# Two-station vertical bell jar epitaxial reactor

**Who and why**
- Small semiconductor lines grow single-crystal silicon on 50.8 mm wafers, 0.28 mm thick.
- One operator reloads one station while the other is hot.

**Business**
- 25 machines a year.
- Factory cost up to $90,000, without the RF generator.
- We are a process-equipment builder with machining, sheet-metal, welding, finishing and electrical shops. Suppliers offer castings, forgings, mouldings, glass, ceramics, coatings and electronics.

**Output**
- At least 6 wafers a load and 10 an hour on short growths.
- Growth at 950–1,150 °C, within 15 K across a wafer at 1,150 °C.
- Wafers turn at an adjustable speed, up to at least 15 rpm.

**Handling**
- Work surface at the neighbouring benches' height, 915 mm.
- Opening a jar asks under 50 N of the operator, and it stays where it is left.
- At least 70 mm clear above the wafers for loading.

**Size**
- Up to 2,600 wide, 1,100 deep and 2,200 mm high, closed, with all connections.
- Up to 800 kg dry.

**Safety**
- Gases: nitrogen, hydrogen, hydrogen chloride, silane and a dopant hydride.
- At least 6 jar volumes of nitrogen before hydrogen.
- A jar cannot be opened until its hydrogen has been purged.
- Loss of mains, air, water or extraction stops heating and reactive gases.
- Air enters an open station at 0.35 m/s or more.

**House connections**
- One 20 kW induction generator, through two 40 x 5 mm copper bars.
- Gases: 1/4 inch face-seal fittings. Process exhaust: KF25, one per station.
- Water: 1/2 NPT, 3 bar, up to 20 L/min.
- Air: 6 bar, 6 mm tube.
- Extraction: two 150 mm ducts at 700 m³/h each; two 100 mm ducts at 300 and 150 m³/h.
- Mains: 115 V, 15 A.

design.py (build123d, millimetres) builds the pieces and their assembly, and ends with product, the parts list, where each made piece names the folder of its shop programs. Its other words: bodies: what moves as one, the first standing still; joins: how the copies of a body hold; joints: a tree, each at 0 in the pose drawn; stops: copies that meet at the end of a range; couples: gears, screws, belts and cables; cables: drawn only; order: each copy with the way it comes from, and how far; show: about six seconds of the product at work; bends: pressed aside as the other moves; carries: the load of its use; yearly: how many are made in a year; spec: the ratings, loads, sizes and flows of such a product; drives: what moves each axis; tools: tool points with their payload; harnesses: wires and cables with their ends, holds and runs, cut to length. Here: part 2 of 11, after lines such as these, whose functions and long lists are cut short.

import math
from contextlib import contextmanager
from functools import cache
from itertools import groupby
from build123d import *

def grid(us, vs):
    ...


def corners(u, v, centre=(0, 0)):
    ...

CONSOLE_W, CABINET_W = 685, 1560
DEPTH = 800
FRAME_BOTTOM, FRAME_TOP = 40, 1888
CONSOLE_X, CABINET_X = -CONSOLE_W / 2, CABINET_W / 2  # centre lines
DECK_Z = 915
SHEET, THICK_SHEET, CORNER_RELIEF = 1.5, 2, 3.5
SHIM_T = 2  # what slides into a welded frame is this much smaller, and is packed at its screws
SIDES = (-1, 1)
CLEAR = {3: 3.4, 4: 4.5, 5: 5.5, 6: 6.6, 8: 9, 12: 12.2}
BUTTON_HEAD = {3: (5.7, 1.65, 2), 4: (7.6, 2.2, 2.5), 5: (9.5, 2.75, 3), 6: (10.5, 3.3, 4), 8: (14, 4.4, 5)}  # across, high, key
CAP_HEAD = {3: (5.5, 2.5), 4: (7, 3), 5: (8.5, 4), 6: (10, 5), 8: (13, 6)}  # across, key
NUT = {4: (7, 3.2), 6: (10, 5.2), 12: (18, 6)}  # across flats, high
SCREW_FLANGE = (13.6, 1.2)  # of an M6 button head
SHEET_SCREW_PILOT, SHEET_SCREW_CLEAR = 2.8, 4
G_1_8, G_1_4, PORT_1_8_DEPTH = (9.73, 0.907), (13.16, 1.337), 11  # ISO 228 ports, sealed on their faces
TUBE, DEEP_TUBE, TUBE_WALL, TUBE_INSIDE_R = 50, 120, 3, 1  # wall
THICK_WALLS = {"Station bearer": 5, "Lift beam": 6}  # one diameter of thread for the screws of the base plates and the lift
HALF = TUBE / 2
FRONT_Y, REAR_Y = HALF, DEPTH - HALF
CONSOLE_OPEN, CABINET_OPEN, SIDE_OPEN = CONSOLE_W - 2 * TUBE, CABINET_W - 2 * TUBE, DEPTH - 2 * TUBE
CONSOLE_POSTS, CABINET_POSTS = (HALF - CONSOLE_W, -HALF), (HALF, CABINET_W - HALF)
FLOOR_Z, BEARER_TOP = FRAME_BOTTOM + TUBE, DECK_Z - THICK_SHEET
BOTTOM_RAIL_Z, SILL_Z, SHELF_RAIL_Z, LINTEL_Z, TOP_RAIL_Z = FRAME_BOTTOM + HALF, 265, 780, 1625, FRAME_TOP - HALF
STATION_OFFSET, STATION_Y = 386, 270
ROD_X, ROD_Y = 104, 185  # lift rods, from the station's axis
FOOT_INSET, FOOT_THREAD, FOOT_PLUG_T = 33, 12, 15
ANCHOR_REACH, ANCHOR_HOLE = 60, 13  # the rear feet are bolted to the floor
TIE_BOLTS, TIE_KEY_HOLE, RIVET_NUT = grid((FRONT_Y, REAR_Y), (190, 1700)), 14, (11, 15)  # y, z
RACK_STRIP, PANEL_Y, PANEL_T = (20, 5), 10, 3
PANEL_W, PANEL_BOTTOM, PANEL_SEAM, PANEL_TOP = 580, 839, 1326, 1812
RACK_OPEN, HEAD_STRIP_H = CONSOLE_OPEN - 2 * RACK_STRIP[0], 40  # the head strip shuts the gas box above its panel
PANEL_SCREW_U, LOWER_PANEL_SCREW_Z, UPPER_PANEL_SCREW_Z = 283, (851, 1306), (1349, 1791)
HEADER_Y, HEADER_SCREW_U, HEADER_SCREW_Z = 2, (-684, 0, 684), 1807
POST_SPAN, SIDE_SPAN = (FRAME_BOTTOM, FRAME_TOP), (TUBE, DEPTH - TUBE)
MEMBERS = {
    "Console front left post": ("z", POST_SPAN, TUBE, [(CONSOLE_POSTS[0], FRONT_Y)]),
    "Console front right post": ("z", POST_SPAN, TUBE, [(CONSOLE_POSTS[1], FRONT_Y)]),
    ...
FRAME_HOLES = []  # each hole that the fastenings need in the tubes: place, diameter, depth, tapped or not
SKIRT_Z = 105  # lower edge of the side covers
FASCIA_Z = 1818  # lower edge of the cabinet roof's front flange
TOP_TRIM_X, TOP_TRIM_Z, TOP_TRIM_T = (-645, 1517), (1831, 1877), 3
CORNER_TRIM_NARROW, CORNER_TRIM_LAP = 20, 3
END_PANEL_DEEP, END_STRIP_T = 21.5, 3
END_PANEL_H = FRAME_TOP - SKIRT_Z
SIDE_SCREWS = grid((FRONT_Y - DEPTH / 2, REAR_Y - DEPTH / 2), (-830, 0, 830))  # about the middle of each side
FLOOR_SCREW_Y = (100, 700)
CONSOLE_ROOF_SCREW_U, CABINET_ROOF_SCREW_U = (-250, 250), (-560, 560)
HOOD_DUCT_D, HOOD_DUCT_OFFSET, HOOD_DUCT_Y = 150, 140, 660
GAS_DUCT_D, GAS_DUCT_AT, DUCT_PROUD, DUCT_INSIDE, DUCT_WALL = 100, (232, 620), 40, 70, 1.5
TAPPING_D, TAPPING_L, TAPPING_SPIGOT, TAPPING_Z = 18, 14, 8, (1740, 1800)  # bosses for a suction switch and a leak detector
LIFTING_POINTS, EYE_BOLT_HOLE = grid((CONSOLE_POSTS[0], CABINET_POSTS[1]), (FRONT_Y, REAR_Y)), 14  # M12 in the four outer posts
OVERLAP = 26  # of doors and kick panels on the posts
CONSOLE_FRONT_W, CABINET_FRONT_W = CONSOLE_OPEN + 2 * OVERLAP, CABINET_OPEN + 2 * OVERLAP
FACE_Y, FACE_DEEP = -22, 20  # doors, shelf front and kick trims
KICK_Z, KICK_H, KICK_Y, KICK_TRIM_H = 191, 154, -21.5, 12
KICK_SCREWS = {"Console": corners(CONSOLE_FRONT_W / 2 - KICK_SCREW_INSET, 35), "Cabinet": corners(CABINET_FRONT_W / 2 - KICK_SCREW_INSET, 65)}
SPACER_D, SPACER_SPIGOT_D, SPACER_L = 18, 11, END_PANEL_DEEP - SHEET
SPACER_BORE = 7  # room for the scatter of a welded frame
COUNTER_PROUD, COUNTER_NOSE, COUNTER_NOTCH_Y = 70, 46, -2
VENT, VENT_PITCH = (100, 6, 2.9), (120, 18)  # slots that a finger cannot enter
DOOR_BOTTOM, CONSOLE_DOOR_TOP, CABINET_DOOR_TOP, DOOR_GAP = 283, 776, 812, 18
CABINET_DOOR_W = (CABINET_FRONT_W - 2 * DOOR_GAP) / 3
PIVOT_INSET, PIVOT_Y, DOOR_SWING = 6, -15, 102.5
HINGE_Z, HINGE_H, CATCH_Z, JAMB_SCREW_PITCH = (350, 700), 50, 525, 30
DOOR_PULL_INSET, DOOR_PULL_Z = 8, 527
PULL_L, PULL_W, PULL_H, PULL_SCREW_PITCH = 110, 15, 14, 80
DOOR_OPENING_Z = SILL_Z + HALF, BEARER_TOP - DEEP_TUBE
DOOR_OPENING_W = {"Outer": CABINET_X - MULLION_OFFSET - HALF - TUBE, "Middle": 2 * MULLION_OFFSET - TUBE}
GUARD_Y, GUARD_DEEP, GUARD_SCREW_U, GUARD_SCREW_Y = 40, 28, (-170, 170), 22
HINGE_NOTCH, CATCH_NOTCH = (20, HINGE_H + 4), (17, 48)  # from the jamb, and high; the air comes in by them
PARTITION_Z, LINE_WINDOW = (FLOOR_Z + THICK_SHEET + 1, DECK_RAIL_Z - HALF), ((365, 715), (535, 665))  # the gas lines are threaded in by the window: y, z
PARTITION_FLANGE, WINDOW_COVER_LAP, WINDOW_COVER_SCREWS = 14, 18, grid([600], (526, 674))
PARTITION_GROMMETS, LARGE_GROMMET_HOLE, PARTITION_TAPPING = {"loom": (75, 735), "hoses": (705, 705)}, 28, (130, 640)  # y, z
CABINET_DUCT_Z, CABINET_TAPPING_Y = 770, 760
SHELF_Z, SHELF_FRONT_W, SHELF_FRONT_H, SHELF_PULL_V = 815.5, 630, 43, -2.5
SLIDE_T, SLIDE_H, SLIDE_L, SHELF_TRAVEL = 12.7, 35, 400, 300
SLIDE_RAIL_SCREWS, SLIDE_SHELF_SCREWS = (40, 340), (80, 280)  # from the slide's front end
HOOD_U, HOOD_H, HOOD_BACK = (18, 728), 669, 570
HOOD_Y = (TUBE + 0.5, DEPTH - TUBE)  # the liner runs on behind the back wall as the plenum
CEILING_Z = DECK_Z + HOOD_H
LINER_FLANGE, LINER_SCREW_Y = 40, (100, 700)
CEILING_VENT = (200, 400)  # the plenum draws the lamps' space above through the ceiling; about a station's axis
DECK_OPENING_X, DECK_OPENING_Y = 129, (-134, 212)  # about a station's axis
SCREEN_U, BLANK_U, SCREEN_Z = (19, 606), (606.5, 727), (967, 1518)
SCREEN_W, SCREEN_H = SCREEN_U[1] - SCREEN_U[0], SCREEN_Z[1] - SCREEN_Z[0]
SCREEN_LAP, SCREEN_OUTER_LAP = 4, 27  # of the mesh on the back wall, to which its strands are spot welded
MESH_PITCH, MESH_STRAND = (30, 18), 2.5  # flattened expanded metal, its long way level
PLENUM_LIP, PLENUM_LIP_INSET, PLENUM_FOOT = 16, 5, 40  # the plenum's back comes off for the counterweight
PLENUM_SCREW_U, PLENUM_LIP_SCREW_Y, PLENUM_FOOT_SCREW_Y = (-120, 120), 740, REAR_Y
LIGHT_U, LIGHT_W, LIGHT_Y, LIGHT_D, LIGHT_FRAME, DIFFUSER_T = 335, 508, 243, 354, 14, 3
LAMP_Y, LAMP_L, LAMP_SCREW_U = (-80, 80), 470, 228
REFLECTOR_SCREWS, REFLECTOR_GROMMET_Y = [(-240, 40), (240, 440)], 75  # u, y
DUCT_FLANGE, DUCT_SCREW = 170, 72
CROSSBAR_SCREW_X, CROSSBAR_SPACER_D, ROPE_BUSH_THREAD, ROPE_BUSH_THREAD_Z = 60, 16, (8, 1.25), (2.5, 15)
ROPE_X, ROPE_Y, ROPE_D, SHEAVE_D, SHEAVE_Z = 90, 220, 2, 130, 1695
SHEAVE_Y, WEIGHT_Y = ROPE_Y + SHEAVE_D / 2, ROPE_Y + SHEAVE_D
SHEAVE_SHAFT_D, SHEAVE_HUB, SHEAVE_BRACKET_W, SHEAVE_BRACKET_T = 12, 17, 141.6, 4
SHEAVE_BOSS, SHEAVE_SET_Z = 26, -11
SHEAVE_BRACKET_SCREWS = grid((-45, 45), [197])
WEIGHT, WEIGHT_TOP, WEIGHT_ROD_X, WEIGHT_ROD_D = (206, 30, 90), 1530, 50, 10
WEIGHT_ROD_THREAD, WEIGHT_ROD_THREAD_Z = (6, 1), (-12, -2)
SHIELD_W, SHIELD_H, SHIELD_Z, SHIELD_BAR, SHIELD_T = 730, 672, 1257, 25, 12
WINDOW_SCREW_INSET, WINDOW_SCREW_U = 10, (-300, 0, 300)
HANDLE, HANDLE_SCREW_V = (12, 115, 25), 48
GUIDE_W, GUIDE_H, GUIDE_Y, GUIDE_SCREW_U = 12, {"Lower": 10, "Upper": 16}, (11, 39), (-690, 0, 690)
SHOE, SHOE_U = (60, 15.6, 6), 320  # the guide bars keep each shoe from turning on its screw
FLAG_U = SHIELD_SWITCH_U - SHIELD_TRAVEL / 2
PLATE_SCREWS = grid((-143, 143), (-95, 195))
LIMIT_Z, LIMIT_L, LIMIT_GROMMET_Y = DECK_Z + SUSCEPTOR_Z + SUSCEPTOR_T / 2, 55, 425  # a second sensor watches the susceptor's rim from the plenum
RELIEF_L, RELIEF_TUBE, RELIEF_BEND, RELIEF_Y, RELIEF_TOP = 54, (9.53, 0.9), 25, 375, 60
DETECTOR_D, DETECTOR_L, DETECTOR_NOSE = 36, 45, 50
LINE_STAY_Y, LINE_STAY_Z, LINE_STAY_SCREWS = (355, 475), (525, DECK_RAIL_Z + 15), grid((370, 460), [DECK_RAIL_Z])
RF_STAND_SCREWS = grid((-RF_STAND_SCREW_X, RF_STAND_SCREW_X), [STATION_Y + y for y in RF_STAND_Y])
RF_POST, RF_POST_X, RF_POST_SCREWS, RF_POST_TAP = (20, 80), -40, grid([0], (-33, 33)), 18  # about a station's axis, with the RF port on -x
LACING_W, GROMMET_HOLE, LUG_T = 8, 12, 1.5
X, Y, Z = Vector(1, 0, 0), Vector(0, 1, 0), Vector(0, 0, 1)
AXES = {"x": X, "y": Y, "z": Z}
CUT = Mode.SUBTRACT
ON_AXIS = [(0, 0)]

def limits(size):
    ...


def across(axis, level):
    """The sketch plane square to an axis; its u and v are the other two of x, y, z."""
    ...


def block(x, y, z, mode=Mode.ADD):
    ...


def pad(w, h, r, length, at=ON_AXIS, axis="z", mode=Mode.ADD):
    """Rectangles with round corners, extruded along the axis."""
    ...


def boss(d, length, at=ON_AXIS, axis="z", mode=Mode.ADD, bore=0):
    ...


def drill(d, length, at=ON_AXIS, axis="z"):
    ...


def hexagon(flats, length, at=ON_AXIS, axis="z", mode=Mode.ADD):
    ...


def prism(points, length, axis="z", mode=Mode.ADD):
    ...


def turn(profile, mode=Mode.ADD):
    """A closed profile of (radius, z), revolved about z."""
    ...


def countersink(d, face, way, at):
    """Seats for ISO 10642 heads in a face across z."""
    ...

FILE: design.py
def lead_in(d, face, way, at=ON_AXIS, size=0.5, angle=45):
    """Chamfers the mouth of a bore along z; seals and press fits take 30 degrees."""
    with Locations(*[Plane((u, v, face), z_dir=Z * way) for u, v in at]):
        Cone(d / 2 + size, d / 2, size / math.tan(math.radians(angle)), align=(Align.CENTER, Align.CENTER, Align.MIN), mode=CUT)


def rims(builder, d, *levels):
    """The circular edges of one diameter at those heights."""
    return [edge for edge in builder.edges().filter_by(GeomType.CIRCLE) if abs(2 * edge.radius - d) < 1e-3 and any(abs(edge.arc_center.Z - z) < 1e-3 for z in levels)]


def fold(path, length, axis, t=SHEET):
    """Sheet with square bends of inside radius t. The path is one face; the metal lies to its left."""
    lo, hi = limits(length)
    near = [Vector(p) for p in path]
    left = [Z.cross((b - a).normalized()) * t for a, b in zip(near, near[1:])]
    far = [near[0] + left[0], *(p + a + b for p, a, b in zip(near[1:], left, left[1:])), near[-1] + left[-1]]
    with BuildSketch(across(axis, lo)) as section:
        Polygon(*near, *far[::-1], align=None)
        for k in range(1, len(near) - 1):
            outer, inner = (near[k], far[k]) if left[k - 1].cross(left[k]).Z > 0 else (far[k], near[k])
            fillet(section.vertices().sort_by_distance(outer)[0], 2 * t)
            fillet(section.vertices().sort_by_distance(inner)[0], t)
    extrude(section.sketch, hi - lo, dir=AXES[axis])


def channel(w, deep, length, axis, t=SHEET):
    """A folded U: its face on z = 0, its legs toward -z."""
    fold([(w / 2, -deep), (w / 2, 0), (-w / 2, 0), (-w / 2, -deep)], length, axis, t)


def pan(w, h, deep):
    """A face on z = 0 with four flanges toward -z and relieved corners."""
    channel(w, deep, h - 2 * CORNER_RELIEF, "y")
    channel(h, deep, w - 2 * CORNER_RELIEF, "x")


def bends(points, radius):
    """A centre line through the points, with an arc at each corner."""
    points = [Vector(p) for p in points]
    with BuildLine() as line:
        here = points[0]
        for before, corner, after in zip(points, points[1:], points[2:]):
            a, b = (before - corner).normalized(), (after - corner).normalized()
            half = math.radians(a.get_angle(b)) / 2
            leg = radius / math.tan(half)
            Line(here, corner + a * leg)
            here = corner + b * leg
            ThreePointArc(corner + a * leg, corner + (a + b).normalized() * (radius / math.sin(half) - radius), here)
        Line(here, points[-1])
    return line.edges()


def tube_along(edges, d, wall):
    path = Wire(edges)
    with BuildSketch(Plane(path @ 0, z_dir=path % 0)) as section:
        Circle(d / 2)
        Circle(d / 2 - wall, mode=CUT)
    sweep(section.sketch, path)


def vents(columns, length, centre):
    """Four rows of air slots."""
    slots = grid([centre[0] + VENT_PITCH[0] * (k - (columns - 1) / 2) for k in range(columns)], [centre[1] + VENT_PITCH[1] * (k - 1.5) for k in range(4)])
    pad(*VENT, length, slots, mode=CUT)


def ticks(radius, length, sweep_angle, count, face, centre=(0, 0)):
    """Scale marks engraved on an arc about the top of a dial."""
    with BuildSketch(across("z", face)) as marks:
        with Locations(centre):
            with PolarLocations(radius, count, 90 - sweep_angle / 2, sweep_angle, endpoint=True):
                Rectangle(length, 0.5)
    extrude(marks.sketch, -0.2, mode=CUT)


# ======== The list of pieces: each make_ function says what it is made of, or what is bought
PIECES = {}
STEEL, SHEET_STEEL, ALUMINIUM, EXTRUSION = "mild steel S235", "steel DC01", "aluminium 6061-T6", "aluminium 6063-T6"
SS303, SS304, SS316L, SPRING_STEEL, QUARTZ = "stainless steel 303", "stainless steel 304", "stainless steel 316L", "stainless spring steel 301", "quartz glass"
GREY, DARK_GREY, LIGHT_GREY, BLACK, WHITE = "#69696d paint", "#4b494c paint", "#a2a2a2 paint", "#141414 paint", "#fafaf8 paint"
BRIGHT, SATIN, BLACK_PLASTIC, WHITE_PLASTIC = "stainless steel", "aluminium", "#141414 plastic", "#f4f4f0 plastic"


def made(name, material, finish, **more):
    PIECES[name] = {"folder": name.lower().replace(" ", "_"), "material": material, "finish": finish, **more}
    return cache


def bought(name, sold_as, finish=None, **more):
    PIECES[name] = {"bought": sold_as, **({"finish": finish} if finish else {}), **more}
    return cache


def thread(size, start, end, male=True):
    return {"male": male, "d": size[0], "pitch": size[1], "from": list(start), "to": list(end)}


# ======== Standard parts
@cache
def make_button_screw(d, length):
    head, high, key = BUTTON_HEAD[d]
    with BuildPart() as screw:
        turn([(0, -length), (d / 2, -length), (d / 2, 0), (head / 2, 0), (head / 2, 0.2 * high), (0.4 * head, 0.6 * high), (0.22 * head, high), (0, high)])
        hexagon(key, (0.4 * high, high), mode=CUT)
    return screw.part


@cache
def make_cap_screw(d, length):
    head, key = CAP_HEAD[d]
    with BuildPart() as screw:
        boss(d, (-length, 0))
        boss(head, (0, d))
        hexagon(key, (d / 2, d), mode=CUT)
    return screw.part


@cache
def make_countersunk_screw(d, length):
    with BuildPart() as screw:
        turn([(0, -length), (d / 2, -length), (d / 2, -0.62 * d), (1.12 * d, 0), (0, 0)])
        hexagon(BUTTON_HEAD[d][2], (-0.4 * d, 0), mode=CUT)
    return screw.part


@cache
def make_set_screw(d, length):
    with BuildPart() as screw:
        boss(d, (-length, 0))
        hexagon(d / 2, (-0.4 * length, 0), mode=CUT)
    return screw.part


@bought("Sheet screw", "TAPPING 3.5x9.5", BRIGHT)
def make_sheet_screw():
    with BuildPart() as screw:
        turn([(0, -9.5), (0.35, -9.5), (1.75, -6.7), (1.75, 0), (3.3, 0), (3.3, 1.7), (2.25, 2.9), (0, 2.9)])
        block(3.6, 0.8, (1.5, 2.9), CUT)
    return screw.part


@cache
def make_nut(d):
    flats, high = NUT[d]
    with BuildPart() as nut:
        hexagon(flats, (0, high))
        drill(d, (0, high))
    return nut.part


@bought("Flanged screw", "flanged button head screw M6 x 25, A2", BRIGHT, material=SS304, threads=[thread((6, 1), (0, 0, 0), (0, 0, -25))])
def make_flanged_screw():
    with BuildPart() as screw:
        add(make_button_screw(6, 25))
        boss(SCREW_FLANGE[0], (0, SCREW_FLANGE[1]))
    return screw.part


@bought("Shim", "slotted stainless shim 24 x 24, from a set of 0.5 to 4 thick", BRIGHT, material=SS304)
def make_shim():
    """Its slot opens toward -x."""
    with BuildPart() as shim:
        pad(24, 24, 2, (0, SHIM_T))
        pad(24, 6, 2.9, (0, SHIM_T), [(-9, 0)], mode=CUT)
    return shim.part


@cache
def make_o_ring(bore, cord):
    with BuildPart() as ring:
        Torus((bore + cord) / 2, cord / 2)
    return ring.part


def plain_ring(outside, bore, high):
    with BuildPart() as ring:
        boss(outside, (0, high), bore=bore)
    return ring.part


def plain_bar(x, y, z):
    with BuildPart() as bar:
        block(x, y, z)
    return bar.part


def bent_tube(points, size, radius):
    with BuildPart() as line:
        tube_along(bends(points, radius), *size)
    return line.part


# ======== Frames
def member_box(name, centre):
    """The limits in x, y and z of one copy of a frame member."""
    axis, span, high, _ = MEMBERS[name]
    box = [(centre[0] - HALF, centre[0] + HALF), (centre[1] - high / 2, centre[1] + high / 2)]
    box.insert("xyz".index(axis), span)
    return box


def member_place(name, centre):
    return Pos(*((lo + hi) / 2 for lo, hi in member_box(name, centre)))


def member_holes(name):
    """All copies of a member are drilled alike; one without fastenings gets a vent for welding."""
    _, _, high, centres = MEMBERS[name]
    holes = [(member_place(name, centre).inverse() * place, d, depth, tapped) for centre in centres for place, d, depth, tapped in FRAME_HOLES
             if all(min(a, b) < hi - 1 and max(a, b) > lo + 1 for a, b, (lo, hi) in zip(point(place), point(place, z=-depth), member_box(name, centre)))]
    return holes or [(Pos(0, 0, -high / 2) * UPSIDE_DOWN, 4, TUBE_WALL, False)]


def frame_member(name):
    """A sawn tube about its middle."""
    axis, (start, end), high, _ = MEMBERS[name]
    wall = THICK_WALLS.get(name, TUBE_WALL)
    with BuildPart() as member:
        pad(TUBE, high, TUBE_INSIDE_R + wall, end - start, axis=axis)
        pad(TUBE - 2 * wall, high - 2 * wall, TUBE_INSIDE_R, end - start, axis=axis, mode=CUT)
        for place, d, depth, _ in member_holes(name):
            with Locations(place):
                Cylinder(d / 2, depth + 2, align=(Align.CENTER, Align.CENTER, Align.MAX), mode=CUT)
    return member.part


@made("Console front left post", STEEL, GREY)
def make_console_front_left_post():
    return frame_member("Console front left post")


@made("Console front right post", STEEL, GREY)
def make_console_front_right_post():
    return frame_member("Console front right post")


@made("Console rear left post", STEEL, GREY)
def make_console_rear_left_post():
    return frame_member("Console rear left post")


@made("Console rear right post", STEEL, GREY)
def make_console_rear_right_post():
    return frame_member("Console rear right post")


@made("Cabinet front left post", STEEL, GREY)
def make_cabinet_front_left_post():
    return frame_member("Cabinet front left post")


@made("Cabinet front right post", STEEL, GREY)
def make_cabinet_front_right_post():
    return frame_member("Cabinet front right post")


@made("Cabinet rear left post", STEEL, GREY)
def make_cabinet_rear_left_post():
    return frame_member("Cabinet rear left post")


@made("Cabinet rear right post", STEEL, GREY)
def make_cabinet_rear_right_post():
    return frame_member("Cabinet rear right post")


@made("Console cross rail", STEEL, GREY)
def make_console_cross_rail():
    return frame_member("Console cross rail")


@made("Console top rail", STEEL, GREY)
def make_console_top_rail():
    return frame_member("Console top rail")


@made("Cabinet cross rail", STEEL, GREY)
def make_cabinet_cross_rail():
    return frame_member("Cabinet cross rail")


@made("Apron rail", STEEL, BLACK)
def make_apron_rail():
    return frame_member("Apron rail")


@made("Lintel", STEEL, LIGHT_GREY)
def make_lintel():
    return frame_member("Lintel")


@made("Front top rail", STEEL, GREY)
def make_front_top_rail():
    return frame_member("Front top rail")


@made("Rear bottom rail", STEEL, GREY)
def make_rear_bottom_rail():
    return frame_member("Rear bottom rail")


@made("Rear deck rail", STEEL, GREY)
def make_rear_deck_rail():
    return frame_member("Rear deck rail")


@made("Rear top rail", STEEL, GREY)
def make_rear_top_rail():
    return frame_member("Rear top rail")


@made("Floor rail", STEEL, GREY)
def make_floor_rail():
    return frame_member("Floor rail")


@made("Top side rail", STEEL, GREY)
def make_top_side_rail():
    return frame_member("Top side rail")


@made("Chassis rail", STEEL, GREY)
def make_chassis_rail():
    return frame_member("Chassis rail")


@made("Shelf rail", STEEL, GREY)
def make_shelf_rail():
    return frame_member("Shelf rail")


@made("Deck side rail", STEEL, GREY)
def make_deck_side_rail():
    return frame_member("Deck side rail")


@made("Hood side rail", STEEL, GREY)
def make_hood_side_rail():
    return frame_member("Hood side rail")


@made("Station bearer", STEEL, GREY)
def make_station_bearer():
    return frame_member("Station bearer")


@made("Lift beam", STEEL, GREY)
def make_lift_beam():
    return frame_member("Lift beam")


@made("Mullion", STEEL, BLACK)
def make_mullion():
    return frame_member("Mullion")


@made("Foot plug", STEEL, GREY)
def make_foot_plug():
    with BuildPart() as plug:
        pad(TUBE - 2 * TUBE_WALL - 0.2, TUBE - 2 * TUBE_WALL - 0.2, 2, (0, FOOT_PLUG_T))
        drill(FOOT_THREAD, (0, FOOT_PLUG_T), [(FOOT_INSET - HALF, 0)])
    return plug.part


@made("Lifting plug", STEEL, GREY)
def make_lifting_plug():
    """Takes an eye bolt M12 while the machine is moved."""
    with BuildPart() as plug:
        pad(TUBE - 2 * TUBE_WALL - 0.2, TUBE - 2 * TUBE_WALL - 0.2, 2, (-FOOT_PLUG_T, 0))
        drill(FOOT_THREAD, (-FOOT_PLUG_T, 0))
    return plug.part


@bought("Levelling foot", "levelling foot M12 x 60, base 40, 8 kN", "zinc steel", grams=130, threads=[thread((FOOT_THREAD, 1.75), (0, 0, 20), (0, 0, 75))])
def make_levelling_foot():
    with BuildPart() as foot:
        turn([(0, 0), (19, 0), (19, 4), (8, 13), (0, 13)])
        hexagon(13, (13, 19))
        boss(FOOT_THREAD, (19, 75))
    return foot.part


@bought("Anchor foot", "bolt-down levelling foot M12 x 60, base 40 with lug for an M12 anchor, 8 kN", "zinc steel", grams=200, threads=PIECES["Levelling foot"]["threads"])
def make_anchor_foot():
    with BuildPart() as foot:
        add(make_levelling_foot())
        pad(32, ANCHOR_REACH + 20, 8, (0, 4), [(0, ANCHOR_REACH / 2 + 6)])
        drill(ANCHOR_HOLE, (0, 4), [(0, ANCHOR_REACH)])
    return foot.part


@bought("Foot lock nut", "ISO4035 M12", "zinc steel")
def make_foot_lock_nut():
    return make_nut(FOOT_THREAD)


@made("Rack strip", STEEL, GREY)
def make_rack_strip():
    with BuildPart() as strip:
        block(RACK_STRIP[0], (0, FRAME_TOP - TUBE - PANEL_BOTTOM), RACK_STRIP[1])
        drill(5, RACK_STRIP[1], [(PANEL_SCREW_U - (CONSOLE_OPEN - RACK_STRIP[0]) / 2, z - PANEL_BOTTOM) for z in LOWER_PANEL_SCREW_Z + UPPER_PANEL_SCREW_Z])
    return strip.part


@bought("Rivet nut", "blind rivet nut M8, knurled, flush", "zinc steel", material=STEEL, threads=[thread((8, 1.25), (0, 0, -TUBE_WALL), (0, 0, -RIVET_NUT[1]), False)])
def make_rivet_nut():
    return plain_ring(RIVET_NUT[0], 8, -RIVET_NUT[1])


@made("Head strip", STEEL, GREY)
def make_head_strip():
    return plain_bar(RACK_OPEN, (-HEAD_STRIP_H, 0), RACK_STRIP[1])


@made("Partition", SHEET_STEEL, GREY)
def make_partition():
    """Parts the gas joints under the deck from the console's relays. Its flanges are welded to the posts, and its lower corners clear the floor's upturns."""
    through, (face, back) = (-SHEET, 0), SIDE_SPAN
    with BuildPart() as wall:
        fold([(back, -PARTITION_FLANGE), (back, 0), (face, 0), (face, -PARTITION_FLANGE)], PARTITION_Z, "y")
        for edge, top in zip(SIDE_SPAN, (SILL_Z, FLOOR_Z + 20)):
            block((edge - 6, edge + 6), (FLOOR_Z, top + 2), (-PARTITION_FLANGE, 0), CUT)
        block(*LINE_WINDOW, through, CUT)
        drill(SHEET_SCREW_PILOT, through, WINDOW_COVER_SCREWS)
        drill(LARGE_GROMMET_HOLE, through, PARTITION_GROMMETS.values())
        drill(TAPPING_SPIGOT, through, [PARTITION_TAPPING])
    return wall.part


@made("Partition cover", SHEET_STEEL, GREY)
def make_partition_cover():
    """Shuts what the line stay leaves of the partition's window."""
    (_, back), (low, high) = LINE_WINDOW
    with BuildPart() as cover:
        block((LINE_STAY_Y[1] + 0.5, back + WINDOW_COVER_LAP), (low - WINDOW_COVER_LAP, high + WINDOW_COVER_LAP), (0, SHEET))
        fillet(cover.edges().filter_by(Axis.Z), 2)
        drill(SHEET_SCREW_CLEAR, (0, SHEET), WINDOW_COVER_SCREWS)
    return cover.part


@made("Header tab", STEEL, GREY)
def make_header_tab():
    with BuildPart() as tab:
        block(30, (-12, FRAME_TOP - TUBE - HEADER_SCREW_Z), (-6, 0))
        drill(5, (-6, 0))
    return tab.part


# ======== Covers
def floor_pan(width, screw_u, front_h=20):
    """A drip tray on the floor rails, turned up at front and rear."""
    with BuildPart() as tray:
        reach = SIDE_OPEN / 2 - 1
        fold([(-reach, front_h), (-reach, 0), (reach, 0), (reach, 20)], width - 4, "x", THICK_SHEET)
        drill(CLEAR[5], (0, THICK_SHEET), [(u, y - DEPTH / 2) for u, y in grid(screw_u, FLOOR_SCREW_Y)])
    return tray.part


@made("Console floor", SHEET_STEEL, GREY)
def make_console_floor():
    return floor_pan(CONSOLE_W, [x - CONSOLE_X for x in CONSOLE_POSTS])


@made("Cabinet floor", SHEET_STEEL, GREY)
def make_cabinet_floor():
    with BuildPart() as tray:
        add(floor_pan(CABINET_W, [0, *(x - CABINET_X for x in CABINET_POSTS)], SILL_Z - FLOOR_Z))  # its front shuts the space behind the kick panel
        drill(4, (0, THICK_SHEET), [(u, y - DEPTH / 2) for u, y in RF_STAND_SCREWS])
        drill(CLEAR[5], (0, THICK_SHEET), [(s * (STATION_OFFSET - RF_POST_X), STATION_Y + v - DEPTH / 2) for s in SIDES for _, v in RF_POST_SCREWS])
    return tray.part


def roof(width, fascia_z, screw_u, duct_d, ducts, outer_side):
    """A top sheet whose front flange is the fascia."""
    with BuildPart() as sheet:
        fold([(-SHEET, fascia_z - FRAME_TOP), (-SHEET, 0), (DEPTH, 0)], width, "x")
        drill(CLEAR[5], (0, SHEET), grid(screw_u, (FRONT_Y, REAR_Y)))
        drill(duct_d, (0, SHEET), ducts)
        drill(EYE_BOLT_HOLE, (0, SHEET), grid([outer_side * (width / 2 - HALF)], (FRONT_Y, REAR_Y)))
    return sheet.part


@made("Console roof", SHEET_STEEL, BLACK)
def make_console_roof():
    return roof(CONSOLE_W, PANEL_TOP, CONSOLE_ROOF_SCREW_U, GAS_DUCT_D + 0.2, [GAS_DUCT_AT], -1)


@made("Cabinet roof", SHEET_STEEL, BLACK)
def make_cabinet_roof():
    return roof(CABINET_W, FASCIA_Z, CABINET_ROOF_SCREW_U, HOOD_DUCT_D + 2, [(s * HOOD_DUCT_OFFSET, HOOD_DUCT_Y) for s in SIDES], 1)


@made("Gas box duct", STEEL, BLACK)
def make_gas_box_duct():
    with BuildPart() as duct:
        boss(GAS_DUCT_D, (-DUCT_INSIDE, DUCT_PROUD), bore=GAS_DUCT_D - 2 * DUCT_WALL)
    return duct.part


@made("Cabinet duct", STEEL, GREY)
def make_cabinet_duct():
    with BuildPart() as duct:
        add(make_gas_box_duct())
        drill(TAPPING_SPIGOT, (-GAS_DUCT_D, 0), [(0, CABINET_TAPPING_Y - DEPTH)], "x")
    return duct.part


@made("Top trim", EXTRUSION, WHITE)
def make_top_trim():
    return plain_bar(TOP_TRIM_X, (0, TOP_TRIM_Z[1] - TOP_TRIM_Z[0]), (0, TOP_TRIM_T))


def corner_trim(side, wide_from, top):
    """A black strip on an outer post, cut back beside the doors."""
    edge, narrow, wide = side * CORNER_TRIM_LAP, -side * CORNER_TRIM_NARROW, -side * TUBE
    with BuildPart() as strip:
        prism([(edge, 0), (narrow, 0), (narrow, wide_from - SKIRT_Z), (wide, wide_from - SKIRT_Z), (wide, top - SKIRT_Z), (edge, top - SKIRT_Z)], (0, SHEET))
    return strip.part


@made("Left corner trim", SHEET_STEEL, BLACK)
def make_left_corner_trim():
    return corner_trim(-1, CONSOLE_DOOR_TOP + 2, PANEL_TOP)


@made("Right corner trim", SHEET_STEEL, BLACK)
def make_right_corner_trim():
    return corner_trim(1, CABINET_DOOR_TOP + 2, FASCIA_Z)


@made("End panel", SHEET_STEEL, LIGHT_GREY)
def make_end_panel():
    """One sheet from skirt to roof, folded at its front, top and foot."""
    half = DEPTH / 2
    with BuildPart() as panel:
        fold([(half, -END_PANEL_DEEP), (half, 0), (-half, 0)], END_PANEL_H - 2 * CORNER_RELIEF, "y")
        channel(END_PANEL_H, END_PANEL_DEEP, (-half, half - CORNER_RELIEF), "x")
        drill(SPACER_SPIGOT_D, (-SHEET, 0), SIDE_SCREWS)
    return panel.part


@made("End panel strip", STEEL, LIGHT_GREY)
def make_end_panel_strip():  # it stiffens the panel's rear edge and shuts the gap to the post
    return plain_bar(END_STRIP_T, END_PANEL_H - 2 * CORNER_RELIEF, (-END_PANEL_DEEP, -SHEET))


@made("Side cover", SHEET_STEEL, LIGHT_GREY)
def make_side_cover():
    with BuildPart() as cover:
        pad(DEPTH, FRAME_TOP - BOTTOM_RAIL_Z, 2, (0, SHEET), [(0, (BOTTOM_RAIL_Z - SKIRT_Z) / 2)])  # down onto the floor rail
        drill(CLEAR[5], (0, SHEET), SIDE_SCREWS)
    return cover.part


@made("Panel spacer", STEEL, BLACK)
def make_panel_spacer():
    with BuildPart() as spacer:
        boss(SPACER_D, (0, SPACER_L))
        boss(SPACER_SPIGOT_D - 0.4, (SPACER_L, SPACER_L + SHEET))
        drill(SPACER_BORE, (0, SPACER_L + SHEET))
    return spacer.part


@made("Tapped spacer", STEEL, BLACK)
def make_tapped_spacer():
    return plain_ring(SPACER_D, 5, SPACER_L)


@made("Console kick panel", SHEET_STEEL, BLACK)
def make_console_kick_panel():
    with BuildPart() as panel:
        channel(KICK_H, FACE_DEEP - 1, CONSOLE_FRONT_W, "x")
    return panel.part


@made("Cabinet kick panel", SHEET_STEEL, BLACK)
def make_cabinet_kick_panel():
    with BuildPart() as panel:
        channel(KICK_H, FACE_DEEP - 1, CABINET_FRONT_W, "x")
        drill(SPACER_SPIGOT_D, (-SHEET, 0), KICK_SCREWS["Cabinet"])
    return panel.part


@made("Console kick trim", EXTRUSION, SATIN)
def make_console_kick_trim():
    return plain_bar(CONSOLE_FRONT_W, KICK_TRIM_H, (-FACE_DEEP, 0))


@made("Cabinet kick trim", EXTRUSION, SATIN)
def make_cabinet_kick_trim():
    return plain_bar(CABINET_FRONT_W, KICK_TRIM_H, (-FACE_DEEP, 0))


@made("Counter", SS304, BRIGHT)
def make_counter():
    with BuildPart() as counter:
        fold([(TUBE, 0), (-COUNTER_PROUD, 0), (-COUNTER_PROUD, -COUNTER_NOSE), (20 - COUNTER_PROUD, -COUNTER_NOSE)], CABINET_FRONT_W, "x", THICK_SHEET)
        for s in SIDES:  # notched round the posts
            block((s * (CABINET_OPEN / 2 - 1), s * CABINET_FRONT_W / 2), (COUNTER_NOTCH_Y, TUBE), (-THICK_SHEET, 0), CUT)
        drill(CLEAR[4], (-THICK_SHEET, 0), grid(GUIDE_SCREW_U, GUIDE_Y))
    return counter.part


@made("Counter end", SS304, BRIGHT)
def make_counter_end():
    with BuildPart() as end:
        pad(COUNTER_PROUD + COUNTER_NOTCH_Y - THICK_SHEET, COUNTER_NOSE - 2 * THICK_SHEET, THICK_SHEET, (-THICK_SHEET, 0))
    return end.part


# ======== Lower doors and writing shelf
def pull_screws():
    return [(s * PULL_SCREW_PITCH / 2, 0) for s in SIDES]


@made("Console door", SHEET_STEEL, DARK_GREY)
def make_console_door():
    with BuildPart() as door:
        pan(CONSOLE_FRONT_W, CONSOLE_DOOR_TOP - DOOR_BOTTOM, FACE_DEEP)
        drill(CLEAR[3], (-SHEET, 0), [(CONSOLE_FRONT_W / 2 - DOOR_PULL_INSET, DOOR_PULL_Z - (CONSOLE_DOOR_TOP + DOOR_BOTTOM) / 2 + u) for u, _ in pull_screws()])
    return door.part


@made("Cabinet door", SHEET_STEEL, GREY)
def make_cabinet_door():
    with BuildPart() as door:
        pan(CABINET_DOOR_W, CABINET_DOOR_TOP - DOOR_BOTTOM, FACE_DEEP)
    return door.part


def door_guard(kind):
    """Screwed into the opening behind a door: the RF and the gas joints are reached only with a tool. The hinges lie on +x."""
    half, high, middle = DOOR_OPENING_W[kind] / 2, DOOR_OPENING_Z[1] - DOOR_OPENING_Z[0], sum(DOOR_OPENING_Z) / 2
    with BuildPart() as guard:
        channel(high, GUARD_DEEP, 2 * half - 2, "x")
        for s, (reach, tall), z in ((-1, CATCH_NOTCH, CATCH_Z), *((1, HINGE_NOTCH, z) for z in HINGE_Z)):
            block((s * half, s * (half - reach)), (z - middle - tall / 2, z - middle + tall / 2), (-SHEET, 0), CUT)
        drill(CLEAR[5], high, grid(GUARD_SCREW_U, [GUARD_SCREW_Y - GUARD_Y]), "y")
    return guard.part


@made("Left door guard", SHEET_STEEL, GREY)
def make_left_door_guard():
    return door_guard("Outer")


@made("Middle door guard", SHEET_STEEL, GREY)
def make_middle_door_guard():
    return door_guard("Middle")


@made("Right door guard", SHEET_STEEL, GREY)
def make_right_door_guard():
    with BuildPart() as guard:
        add(door_guard("Outer"))
        mirror(about=Plane.YZ, mode=Mode.REPLACE)
    return guard.part


@made("Pull", EXTRUSION, "#e8e8e6 paint")
def make_pull():
    with BuildPart() as pull:
        prism([(-4.5, 0), (4.5, 0), (4.5, PULL_H - 5), (PULL_W / 2, PULL_H - 3), (PULL_W / 2, PULL_H),
               (-PULL_W / 2, PULL_H), (-PULL_W / 2, PULL_H - 3), (-4.5, PULL_H - 5)], PULL_L, "x")
        drill(3, (0, 9), pull_screws())
    return pull.part


HINGE = "concealed weld-on cabinet hinge 50, pin 4"


@bought("Hinge arm", HINGE, "zinc steel", grams=70)
def make_hinge_arm():
    """About the pivot. The arm reaches round the door's flange to the jamb, and stops the door."""
    jamb = OVERLAP - PIVOT_INSET
    with BuildPart() as arm:
        boss(8, HINGE_H / 2)
        boss(4, HINGE_H)
        block((0, jamb + 3), 3, HINGE_H / 2)
        block((jamb, jamb + 3), (-1.5, FRONT_Y - PIVOT_Y + 10), HINGE_H)
        drill(CLEAR[4], (jamb, jamb + 3), [(FRONT_Y - PIVOT_Y, s * JAMB_SCREW_PITCH / 2) for s in SIDES], "x")
    return arm.part


@bought("Hinge leaf", HINGE, GREY, material=STEEL, grams=30)
def make_hinge_leaf():
    skin = FACE_Y + SHEET - PIVOT_Y
    with BuildPart() as leaf:
        boss(8, HINGE_H)
        block((-2, 30), (skin, -2.5), HINGE_H)
        block(10, 12, HINGE_H / 2 + 0.2, CUT)
        drill(4.1, HINGE_H)
    return leaf.part


@bought("Door catch", "magnetic catch 10 N with reed switch 24 V", BLACK_PLASTIC, grams=45)
def make_door_catch():
    """Its x runs from the jamb, its nose meets the door's skin."""
    with BuildPart() as catch:
        block((0, 3), (FACE_Y + SHEET + 10 - FRONT_Y, 8), 44)
        block((0, 14), (FACE_Y + SHEET - FRONT_Y, -8), 36)
        drill(CLEAR[4], (0, 3), [(0, s * JAMB_SCREW_PITCH / 2) for s in SIDES], "x")
    return catch.part


@made("Shelf front", SHEET_STEEL, GREY)
def make_shelf_front():
    with BuildPart() as face:
        channel(SHELF_FRONT_H, FACE_DEEP, SHELF_FRONT_W, "x")
        drill(CLEAR[3], (-SHEET, 0), [(u, SHELF_PULL_V) for u, _ in pull_screws()])
    return face.part


@made("Writing shelf", SHEET_STEEL, GREY)
def make_writing_shelf():
    with BuildPart() as shelf:
        channel(CONSOLE_OPEN - 2 * SLIDE_T, SLIDE_H, (FACE_Y + SHEET - TUBE, SLIDE_L - 20), "y")
        drill(CLEAR[4], CONSOLE_OPEN, grid(SLIDE_SHELF_SCREWS, [-SLIDE_H / 2]), "x")
    return shelf.part


SLIDE = "telescopic ball slide 35 x 12.7 x 400, travel 300, 35 kg"


@bought("Slide track", SLIDE, "zinc steel", grams=260)
def make_slide_track():
    with BuildPart() as track:
        block((0, 11), (0, SLIDE_L), SLIDE_H)
        block((1.5, 9.5), (2, SLIDE_L - 2), SLIDE_H - 3, CUT)
        block((1.5, 11), (0, SLIDE_L - 2), 24.2, CUT)
        for s in SIDES:  # races, which the runner's tail meets at full travel
            block((1.5, 9.5), (0, SLIDE_L - 22 - SHELF_TRAVEL), (s * 12.1, s * (SLIDE_H / 2 - 1)))
        drill(CLEAR[4], (0, 1.5), grid(SLIDE_RAIL_SCREWS, [0]), "x")
    return track.part

@bought("Slide runner", SLIDE, "zinc steel", grams=200, threads=[thread((4, 0.7), (SLIDE_T, y, 0), (4.5, y, 0), False) for y in SLIDE_SHELF_SCREWS])
def make_slide_runner():
    with BuildPart() as runner:
        block((4.5, SLIDE_T), (0, SLIDE_L - 2), 24)
        block((4.5, 9.4), (SLIDE_L - 22, SLIDE_L - 2), SLIDE_H - 3.2)
        drill(4, (4.5, SLIDE_T), grid(SLIDE_SHELF_SCREWS, [0]), "x")
        drill(10, (4.5, SLIDE_T), grid(SLIDE_RAIL_SCREWS, [0]), "x")
    return runner.part


# ======== Hoods
@made("Deck", SHEET_STEEL, WHITE)
def make_deck():
    """About the middle of the two stations."""
    with BuildPart() as deck:
        block(CABINET_W - 4, (TUBE + 0.5 - STATION_Y, DEPTH - TUBE - 0.5 - STATION_Y), (-THICK_SHEET, 0))
        for s in SIDES:
            x = s * STATION_OFFSET
            pad(2 * DECK_OPENING_X, DECK_OPENING_Y[1] - DECK_OPENING_Y[0], 6, (-THICK_SHEET, 0), [(x, sum(DECK_OPENING_Y) / 2)], mode=CUT)
            drill(CLEAR[5], (-THICK_SHEET, 0), [(x + u, v) for u, v in PLATE_SCREWS] + [(s * (CABINET_X - HALF), y - STATION_Y) for y in LINER_SCREW_Y])
            drill(CLEAR[6], (-THICK_SHEET, 0), [(x + k * WEIGHT_ROD_X, WEIGHT_Y) for k in SIDES])
            drill(GROMMET_HOLE, (-THICK_SHEET, 0), [(x, LIMIT_GROMMET_Y)])
            pad(10.5, 26, 5, (-THICK_SHEET, 0), [(x, RELIEF_Y + 7.5)], mode=CUT)
    return deck.part


@made("Right liner", SHEET_STEEL, WHITE)
def make_right_liner():
    """Inner wall, ceiling and outer wall in one sheet, about the station's axis."""
    inner, outer = (u - STATION_OFFSET for u in HOOD_U)
    ceiling, duct = (HOOD_H, HOOD_H + SHEET), (HOOD_DUCT_OFFSET - STATION_OFFSET, HOOD_DUCT_Y - STATION_Y)
    with BuildPart() as liner:
        fold([(inner, 0), (inner, HOOD_H), (outer, HOOD_H), (outer, 0), (outer + LINER_FLANGE, 0)], [y - STATION_Y for y in HOOD_Y], "y")
        pad(LIGHT_W, LIGHT_D, 2, ceiling, [(LIGHT_U - STATION_OFFSET, LIGHT_Y - STATION_Y)], mode=CUT)
        drill(HOOD_DUCT_D - 2 * DUCT_WALL, ceiling, [duct])
        vents(1, ceiling, CEILING_VENT)
        drill(SHEET_SCREW_PILOT, ceiling, corners(DUCT_SCREW, DUCT_SCREW, duct))
        drill(8, ceiling, grid((-ROPE_X, ROPE_X), (ROPE_Y, WEIGHT_Y)))
        drill(WEIGHT_ROD_D + 0.2, ceiling, grid((-WEIGHT_ROD_X, WEIGHT_ROD_X), [WEIGHT_Y]))
        drill(CROSSBAR_SPACER_D + 1, ceiling, grid((-CROSSBAR_SCREW_X, CROSSBAR_SCREW_X), [ROD_Y]))
        drill(SHEET_SCREW_CLEAR, ceiling, [((inner + outer) / 2 + u, PLENUM_LIP_SCREW_Y - STATION_Y) for u in PLENUM_SCREW_U])
        drill(CLEAR[5], (0, SHEET), [(CABINET_X - HALF - STATION_OFFSET, y - STATION_Y) for y in LINER_SCREW_Y])
    return liner.part


@made("Left liner", SHEET_STEEL, WHITE)
def make_left_liner():
    with BuildPart() as liner:
        mirror(make_right_liner(), Plane.YZ)
    return liner.part


@made("Divider nose", SHEET_STEEL, WHITE)
def make_divider_nose():
    with BuildPart() as nose:
        channel(2 * (HOOD_U[0] - SHEET), 15, (0, HOOD_H + SHEET), "y")
    return nose.part


@made("Back wall", SHEET_STEEL, WHITE)
def make_back_wall():
    """About the middle of the screen; the left hood takes it turned over."""
    with BuildPart() as wall:
        pad(HOOD_U[1] - HOOD_U[0], HOOD_H, 2, SHEET, [((sum(HOOD_U) - sum(SCREEN_U)) / 2, DECK_Z + (HOOD_H - sum(SCREEN_Z)) / 2)])
        pad(SCREEN_W - SCREEN_LAP - SCREEN_OUTER_LAP, SCREEN_H - 2 * SCREEN_LAP, 2, SHEET, [((SCREEN_LAP - SCREEN_OUTER_LAP) / 2, 0)], mode=CUT)
    return wall.part


@made("Blanking plate", SHEET_STEEL, WHITE)
def make_blanking_plate():
    return plain_bar(BLANK_U[1] - BLANK_U[0], SCREEN_H, (0, SHEET))


@bought("Exhaust screen", "flattened expanded metal, mesh 30 x 18, strand 2.5 x 1.5, 70% open, sheared to size", WHITE, material=SHEET_STEEL, grams=1135)
def make_exhaust_screen():
    """The heat limit switch looks through one of its diamonds."""
    (long, short), (eye_u, eye_v) = MESH_PITCH, (STATION_OFFSET - sum(SCREEN_U) / 2, LIMIT_Z - sum(SCREEN_Z) / 2)
    a, b = (pitch / 2 * (1 - MESH_STRAND * math.hypot(long, short) / (long * short)) for pitch in MESH_PITCH)
    columns, rows, whole, sheared = math.ceil(SCREEN_W / long) + 3, math.ceil(SCREEN_H / short) + 3, [], []
    for u, v in ((eye_u % long + i * long / 2, eye_v % short + j * short / 2) for i, j in grid(range(-columns, columns), range(-rows, rows)) if (i + j) % 2 == 0):
        if abs(u) - a < SCREEN_W / 2 and abs(v) - b < SCREEN_H / 2:
            inside = abs(u) + a < SCREEN_W / 2 and abs(v) + b < SCREEN_H / 2
            (whole if inside else sheared).append(Wire.make_polygon([(u - a, v), (u, v - b), (u + a, v), (u, v + b)]))
    with BuildSketch() as blank:
        Rectangle(SCREEN_W, SCREEN_H)
        add([Face(diamond) for diamond in sheared], mode=CUT)
    with BuildPart() as screen:
        extrude(Face(blank.faces().sort_by(Face.area)[-1].outer_wire(), whole), SHEET, dir=Z, clean=False)
    return screen.part


@made("Plenum back", SHEET_STEEL, GREY)
def make_plenum_back():
    """Its lip goes under the liner's ceiling, and its foot stands on the rear deck rail."""
    wide, face, foot = HOOD_U[1] - HOOD_U[0], HOOD_Y[1], BEARER_TOP - DECK_Z
    with BuildPart() as back:
        fold([(face - PLENUM_LIP, HOOD_H - SHEET), (face, HOOD_H - SHEET), (face, foot), (face + PLENUM_FOOT, foot)], wide - 2 * PLENUM_LIP_INSET, "x")
        block(wide + 2 * SHEET, (face, face + SHEET), (foot + CORNER_RELIEF, HOOD_H - CORNER_RELIEF))
        drill(SHEET_SCREW_PILOT, (HOOD_H - SHEET, HOOD_H), grid(PLENUM_SCREW_U, [PLENUM_LIP_SCREW_Y]))
        drill(CLEAR[5], (foot, foot + SHEET), grid(PLENUM_SCREW_U, [PLENUM_FOOT_SCREW_Y]))
    return back.part


@made("Hood duct", SS304, BRIGHT)
def make_hood_duct():
    with BuildPart() as duct:
        boss(HOOD_DUCT_D, (0, FRAME_TOP + DUCT_PROUD - CEILING_Z - SHEET), bore=HOOD_DUCT_D - 2 * DUCT_WALL)
        drill(TAPPING_SPIGOT, (-HOOD_DUCT_D / 2, 0), [(0, z - CEILING_Z - 2 * SHEET) for z in TAPPING_Z], "y")
    return duct.part


TAPPING_THREAD = [thread(G_1_8, (0, 0, TAPPING_L), (0, 0, TAPPING_L - 9), False)]


@made("Duct tapping", SS304, BRIGHT, threads=TAPPING_THREAD)
def make_duct_tapping():
    with BuildPart() as tapping:
        boss(TAPPING_D, (0, TAPPING_L))
        chamfer(rims(tapping, TAPPING_D, TAPPING_L), 0.5)
        boss(TAPPING_SPIGOT - 0.1, (-DUCT_WALL, 0))
        drill(3, (-DUCT_WALL, TAPPING_L))
        drill(G_1_8[0], (TAPPING_L - PORT_1_8_DEPTH, TAPPING_L))
    return tapping.part


@made("Cabinet tapping", STEEL, GREY, threads=TAPPING_THREAD)
def make_cabinet_tapping():
    with BuildPart() as tapping:
        add(make_duct_tapping())
    return tapping.part


@bought("Suction switch", "differential pressure switch 30 to 300 Pa, contact 24 V 1 A, G 1/8 with sealing ring", "#8a8d90 plastic", grams=120, threads=[thread(G_1_8, (0, 0, 0), (0, 0, -8))])
def make_suction_switch():
    with BuildPart() as switch:
        boss(G_1_8[0], (-8, 0))
        hexagon(14, (0, 6))
        boss(58, (6, 22))
        pad(32, 20, 3, (22, 36))
        drill(3, (-8, 8))
    return switch.part


@bought("Duct detector", "semiconductor hydrogen detector 24 V 1 W, contact opens at 100 ppm, duct probe, G 1/8 with sealing ring", "#8a8d90 plastic", material="PA6", grams=70,
        threads=[thread(G_1_8, (0, 0, 0), (0, 0, -8))])
def make_duct_detector():
    """All the air of a hood, or of the cabinet, passes its probe; a leak of 1.2 or 0.5 L/min trips it."""
    with BuildPart() as detector:
        boss(2.8, (-50, -8))
        boss(G_1_8[0], (-8, 0))
        hexagon(14, (0, 6))
        boss(DETECTOR_D, (6, DETECTOR_L))
        chamfer(rims(detector, DETECTOR_D, DETECTOR_L), 2)
    return detector.part


@made("Duct flange", SS304, BRIGHT)
def make_duct_flange():
    with BuildPart() as flange:
        pad(DUCT_FLANGE, DUCT_FLANGE, 10, (0, SHEET))
        drill(HOOD_DUCT_D - 2 * DUCT_WALL, (0, SHEET))
        drill(SHEET_SCREW_CLEAR, (0, SHEET), corners(DUCT_SCREW, DUCT_SCREW))
    return flange.part


@made("Light frame", SHEET_STEEL, GREY)
def make_light_frame():
    with BuildPart() as frame:
        pad(LIGHT_W + 2 * LIGHT_FRAME, LIGHT_D + 2 * LIGHT_FRAME, 2, (-SHEET, 0))
        pad(LIGHT_W - 8, LIGHT_D - 8, 2, (-SHEET, 0), mode=CUT)
    return frame.part


@made("Diffuser", "borosilicate glass 3.3", "#ffffff plastic")  # frosted sheet, which bears the susceptor's glow
def make_diffuser():
    with BuildPart() as pane:
        pad(LIGHT_W - 1, LIGHT_D - 1, DIFFUSER_T, (0, DIFFUSER_T))
    return pane.part


@made("Reflector", SHEET_STEEL, WHITE)
def make_reflector():
    with BuildPart() as sheet:
        reach = LIGHT_W / 2 + LIGHT_FRAME
        fold([(-reach, 15), (-reach, 0), (reach, 0), (reach, 15)], (30 - LIGHT_Y, 450 - LIGHT_Y), "y", THICK_SHEET)
        drill(CLEAR[4], (0, THICK_SHEET), [(u, y - LIGHT_Y) for u, y in REFLECTOR_SCREWS] + grid((-LAMP_SCREW_U, LAMP_SCREW_U), LAMP_Y))
        drill(GROMMET_HOLE, (0, THICK_SHEET), [(0, REFLECTOR_GROMMET_Y - LIGHT_Y)])
    return sheet.part


@bought("Hood lamp", "fluorescent batten T8 with ballast, 115 V 15 W", WHITE_PLASTIC, grams=650,
        threads=[thread((4, 0.7), (s * LAMP_SCREW_U, 0, 0), (s * LAMP_SCREW_U, 0, -10), False) for s in SIDES])
def make_hood_lamp():
    with BuildPart() as lamp:
        block(LAMP_L, 40, (-22, 0))
        for s in SIDES:
            block((s * 219, s * 229), 28, (-52, -22))
        boss(26, 438, [(0, -38)], "x")
        drill(4, (-10, 0), [(s * LAMP_SCREW_U, 0) for s in SIDES])
    return lamp.part


# ======== Counterweights
@made("Counterweight", STEEL, GREY)
def make_counterweight():
    with BuildPart() as weight:
        block(WEIGHT[0], WEIGHT[1], (-WEIGHT[2], 0))
        drill(WEIGHT_ROD_D + 1, (-WEIGHT[2], 0), [(s * WEIGHT_ROD_X, 0) for s in SIDES])
        drill(5, (-14, 0), [(s * ROPE_X, 0) for s in SIDES])
    return weight.part


@made("Weight guide", SS304, BRIGHT, threads=[thread(WEIGHT_ROD_THREAD, *((0, 0, z) for z in WEIGHT_ROD_THREAD_Z))])
def make_weight_guide():
    (d, pitch), (tip, relief), top = WEIGHT_ROD_THREAD, WEIGHT_ROD_THREAD_Z, HOOD_H + 10
    with BuildPart() as rod:
        boss(WEIGHT_ROD_D, (0, top))
        boss(d - 1.4 * pitch, (relief, 0))
        boss(d, WEIGHT_ROD_THREAD_Z)
        chamfer(rims(rod, d, tip) + rims(rod, WEIGHT_ROD_D, top), 0.8)
    return rod.part


@bought("Rope terminal", "swaged stud terminal M5 for wire rope 2", BRIGHT, grams=6, threads=[thread((5, 0.8), (0, 0, 0), (0, 0, -10))])
def make_rope_terminal():
    with BuildPart() as terminal:
        boss(5, (-10, 25))
        hexagon(8, (0, 4))
    return terminal.part


@made("Sheave bracket", STEEL, "zinc steel")
def make_sheave_bracket():
    """About the foot of the shaft's axis."""
    reach, axle = SHEAVE_BRACKET_W / 2, SHEAVE_Z - LINTEL_Z - HALF
    with BuildPart() as bracket:
        fold([(-reach, axle + 20), (-reach, 0), (reach, 0), (reach, axle + 20)], (ROD_Y - 2 - SHEAVE_Y, 22), "y", SHEAVE_BRACKET_T)
        drill(16, SHEAVE_BRACKET_W, [(0, axle)], "x")
        drill(CLEAR[5], (0, SHEAVE_BRACKET_T), [(u, v - SHEAVE_Y) for u, v in SHEAVE_BRACKET_SCREWS])
    return bracket.part


@bought("Sheave bush", "flanged sintered bronze bush 12 x 16 x 12", "bronze", material="sintered bronze", grams=10)
def make_sheave_bush():
    with BuildPart() as bush:
        boss(16, (-10, 0))
        boss(22, (0, 2))
        drill(SHEAVE_SHAFT_D, (-10, 2))
    return bush.part


@made("Sheave shaft", SS303, BRIGHT)
def make_sheave_shaft():
    with BuildPart() as shaft:
        boss(SHEAVE_SHAFT_D - 0.04, 2 * ROPE_X + 12)
        chamfer(shaft.edges().filter_by(GeomType.CIRCLE), 0.5)
        for s in SIDES:  # flats for the set screws
            block(12, (5, 6), (s * (ROPE_X - SHEAVE_HUB + 1), s * (ROPE_X + 6)), CUT)
    return shaft.part


@made("Sheave", ALUMINIUM, SATIN)
def make_sheave():
    root, rim = (SHEAVE_D - ROPE_D) / 2, SHEAVE_D / 2 + 3
    with BuildPart() as sheave:
        turn([(0, -SHEAVE_HUB), (SHEAVE_BOSS / 2, -SHEAVE_HUB), (SHEAVE_BOSS / 2, -5), (rim, -5), (rim, -3), (root, -1), (root, 1), (rim, 3), (rim, 5), (0, 5)])
        chamfer(rims(sheave, 2 * rim, -5, 5) + rims(sheave, SHEAVE_BOSS, -SHEAVE_HUB), 0.5)
        drill(SHEAVE_SHAFT_D, (-SHEAVE_HUB, 5))
        lead_in(SHEAVE_SHAFT_D, -SHEAVE_HUB, 1)
        drill(4, (0, SHEAVE_BOSS / 2), [(0, SHEAVE_SET_Z)], "y")
    return sheave.part


# ======== Sliding shield. Its bars lie with their front on z = 0
def guide_bar(high):
    with BuildPart() as bar:
        block(CABINET_OPEN - 2, GUIDE_W, (0, high))
        drill(CLEAR[4], (0, high), grid(GUIDE_SCREW_U, [0]))
        countersink(4, high, -1, grid(GUIDE_SCREW_U, [0]))
    return bar.part


@made("Lower guide bar", EXTRUSION, "#2a2a2c paint")
def make_lower_guide_bar():
    return guide_bar(GUIDE_H["Lower"])


@made("Upper guide bar", EXTRUSION, "#8c8c8c paint")
def make_upper_guide_bar():
    return guide_bar(GUIDE_H["Upper"])


@made("Shield rail", EXTRUSION, "#7c7c7e paint")
def make_shield_rail():
    with BuildPart() as rail:
        block(SHIELD_W, (-SHIELD_BAR, 0), (-SHIELD_T, 0))
        drill(4, (-12, 0), grid((-SHOE_U, SHOE_U), [-SHIELD_T / 2]), "y")
        drill(4, (-12, 0), grid((-FLAG_U, FLAG_U), [-SHIELD_T / 2]), "y")
    return rail.part


@made("Shield stile", EXTRUSION, "#7c7c7e paint")
def make_shield_stile():
    with BuildPart() as stile:
        block(SHIELD_H - 2 * SHIELD_BAR, (-SHIELD_BAR, 0), (-SHIELD_T, 0))
        drill(CLEAR[4], (-SHIELD_T, 0), [(s * HANDLE_SCREW_V, -WINDOW_SCREW_INSET) for s in SIDES])
    return stile.part
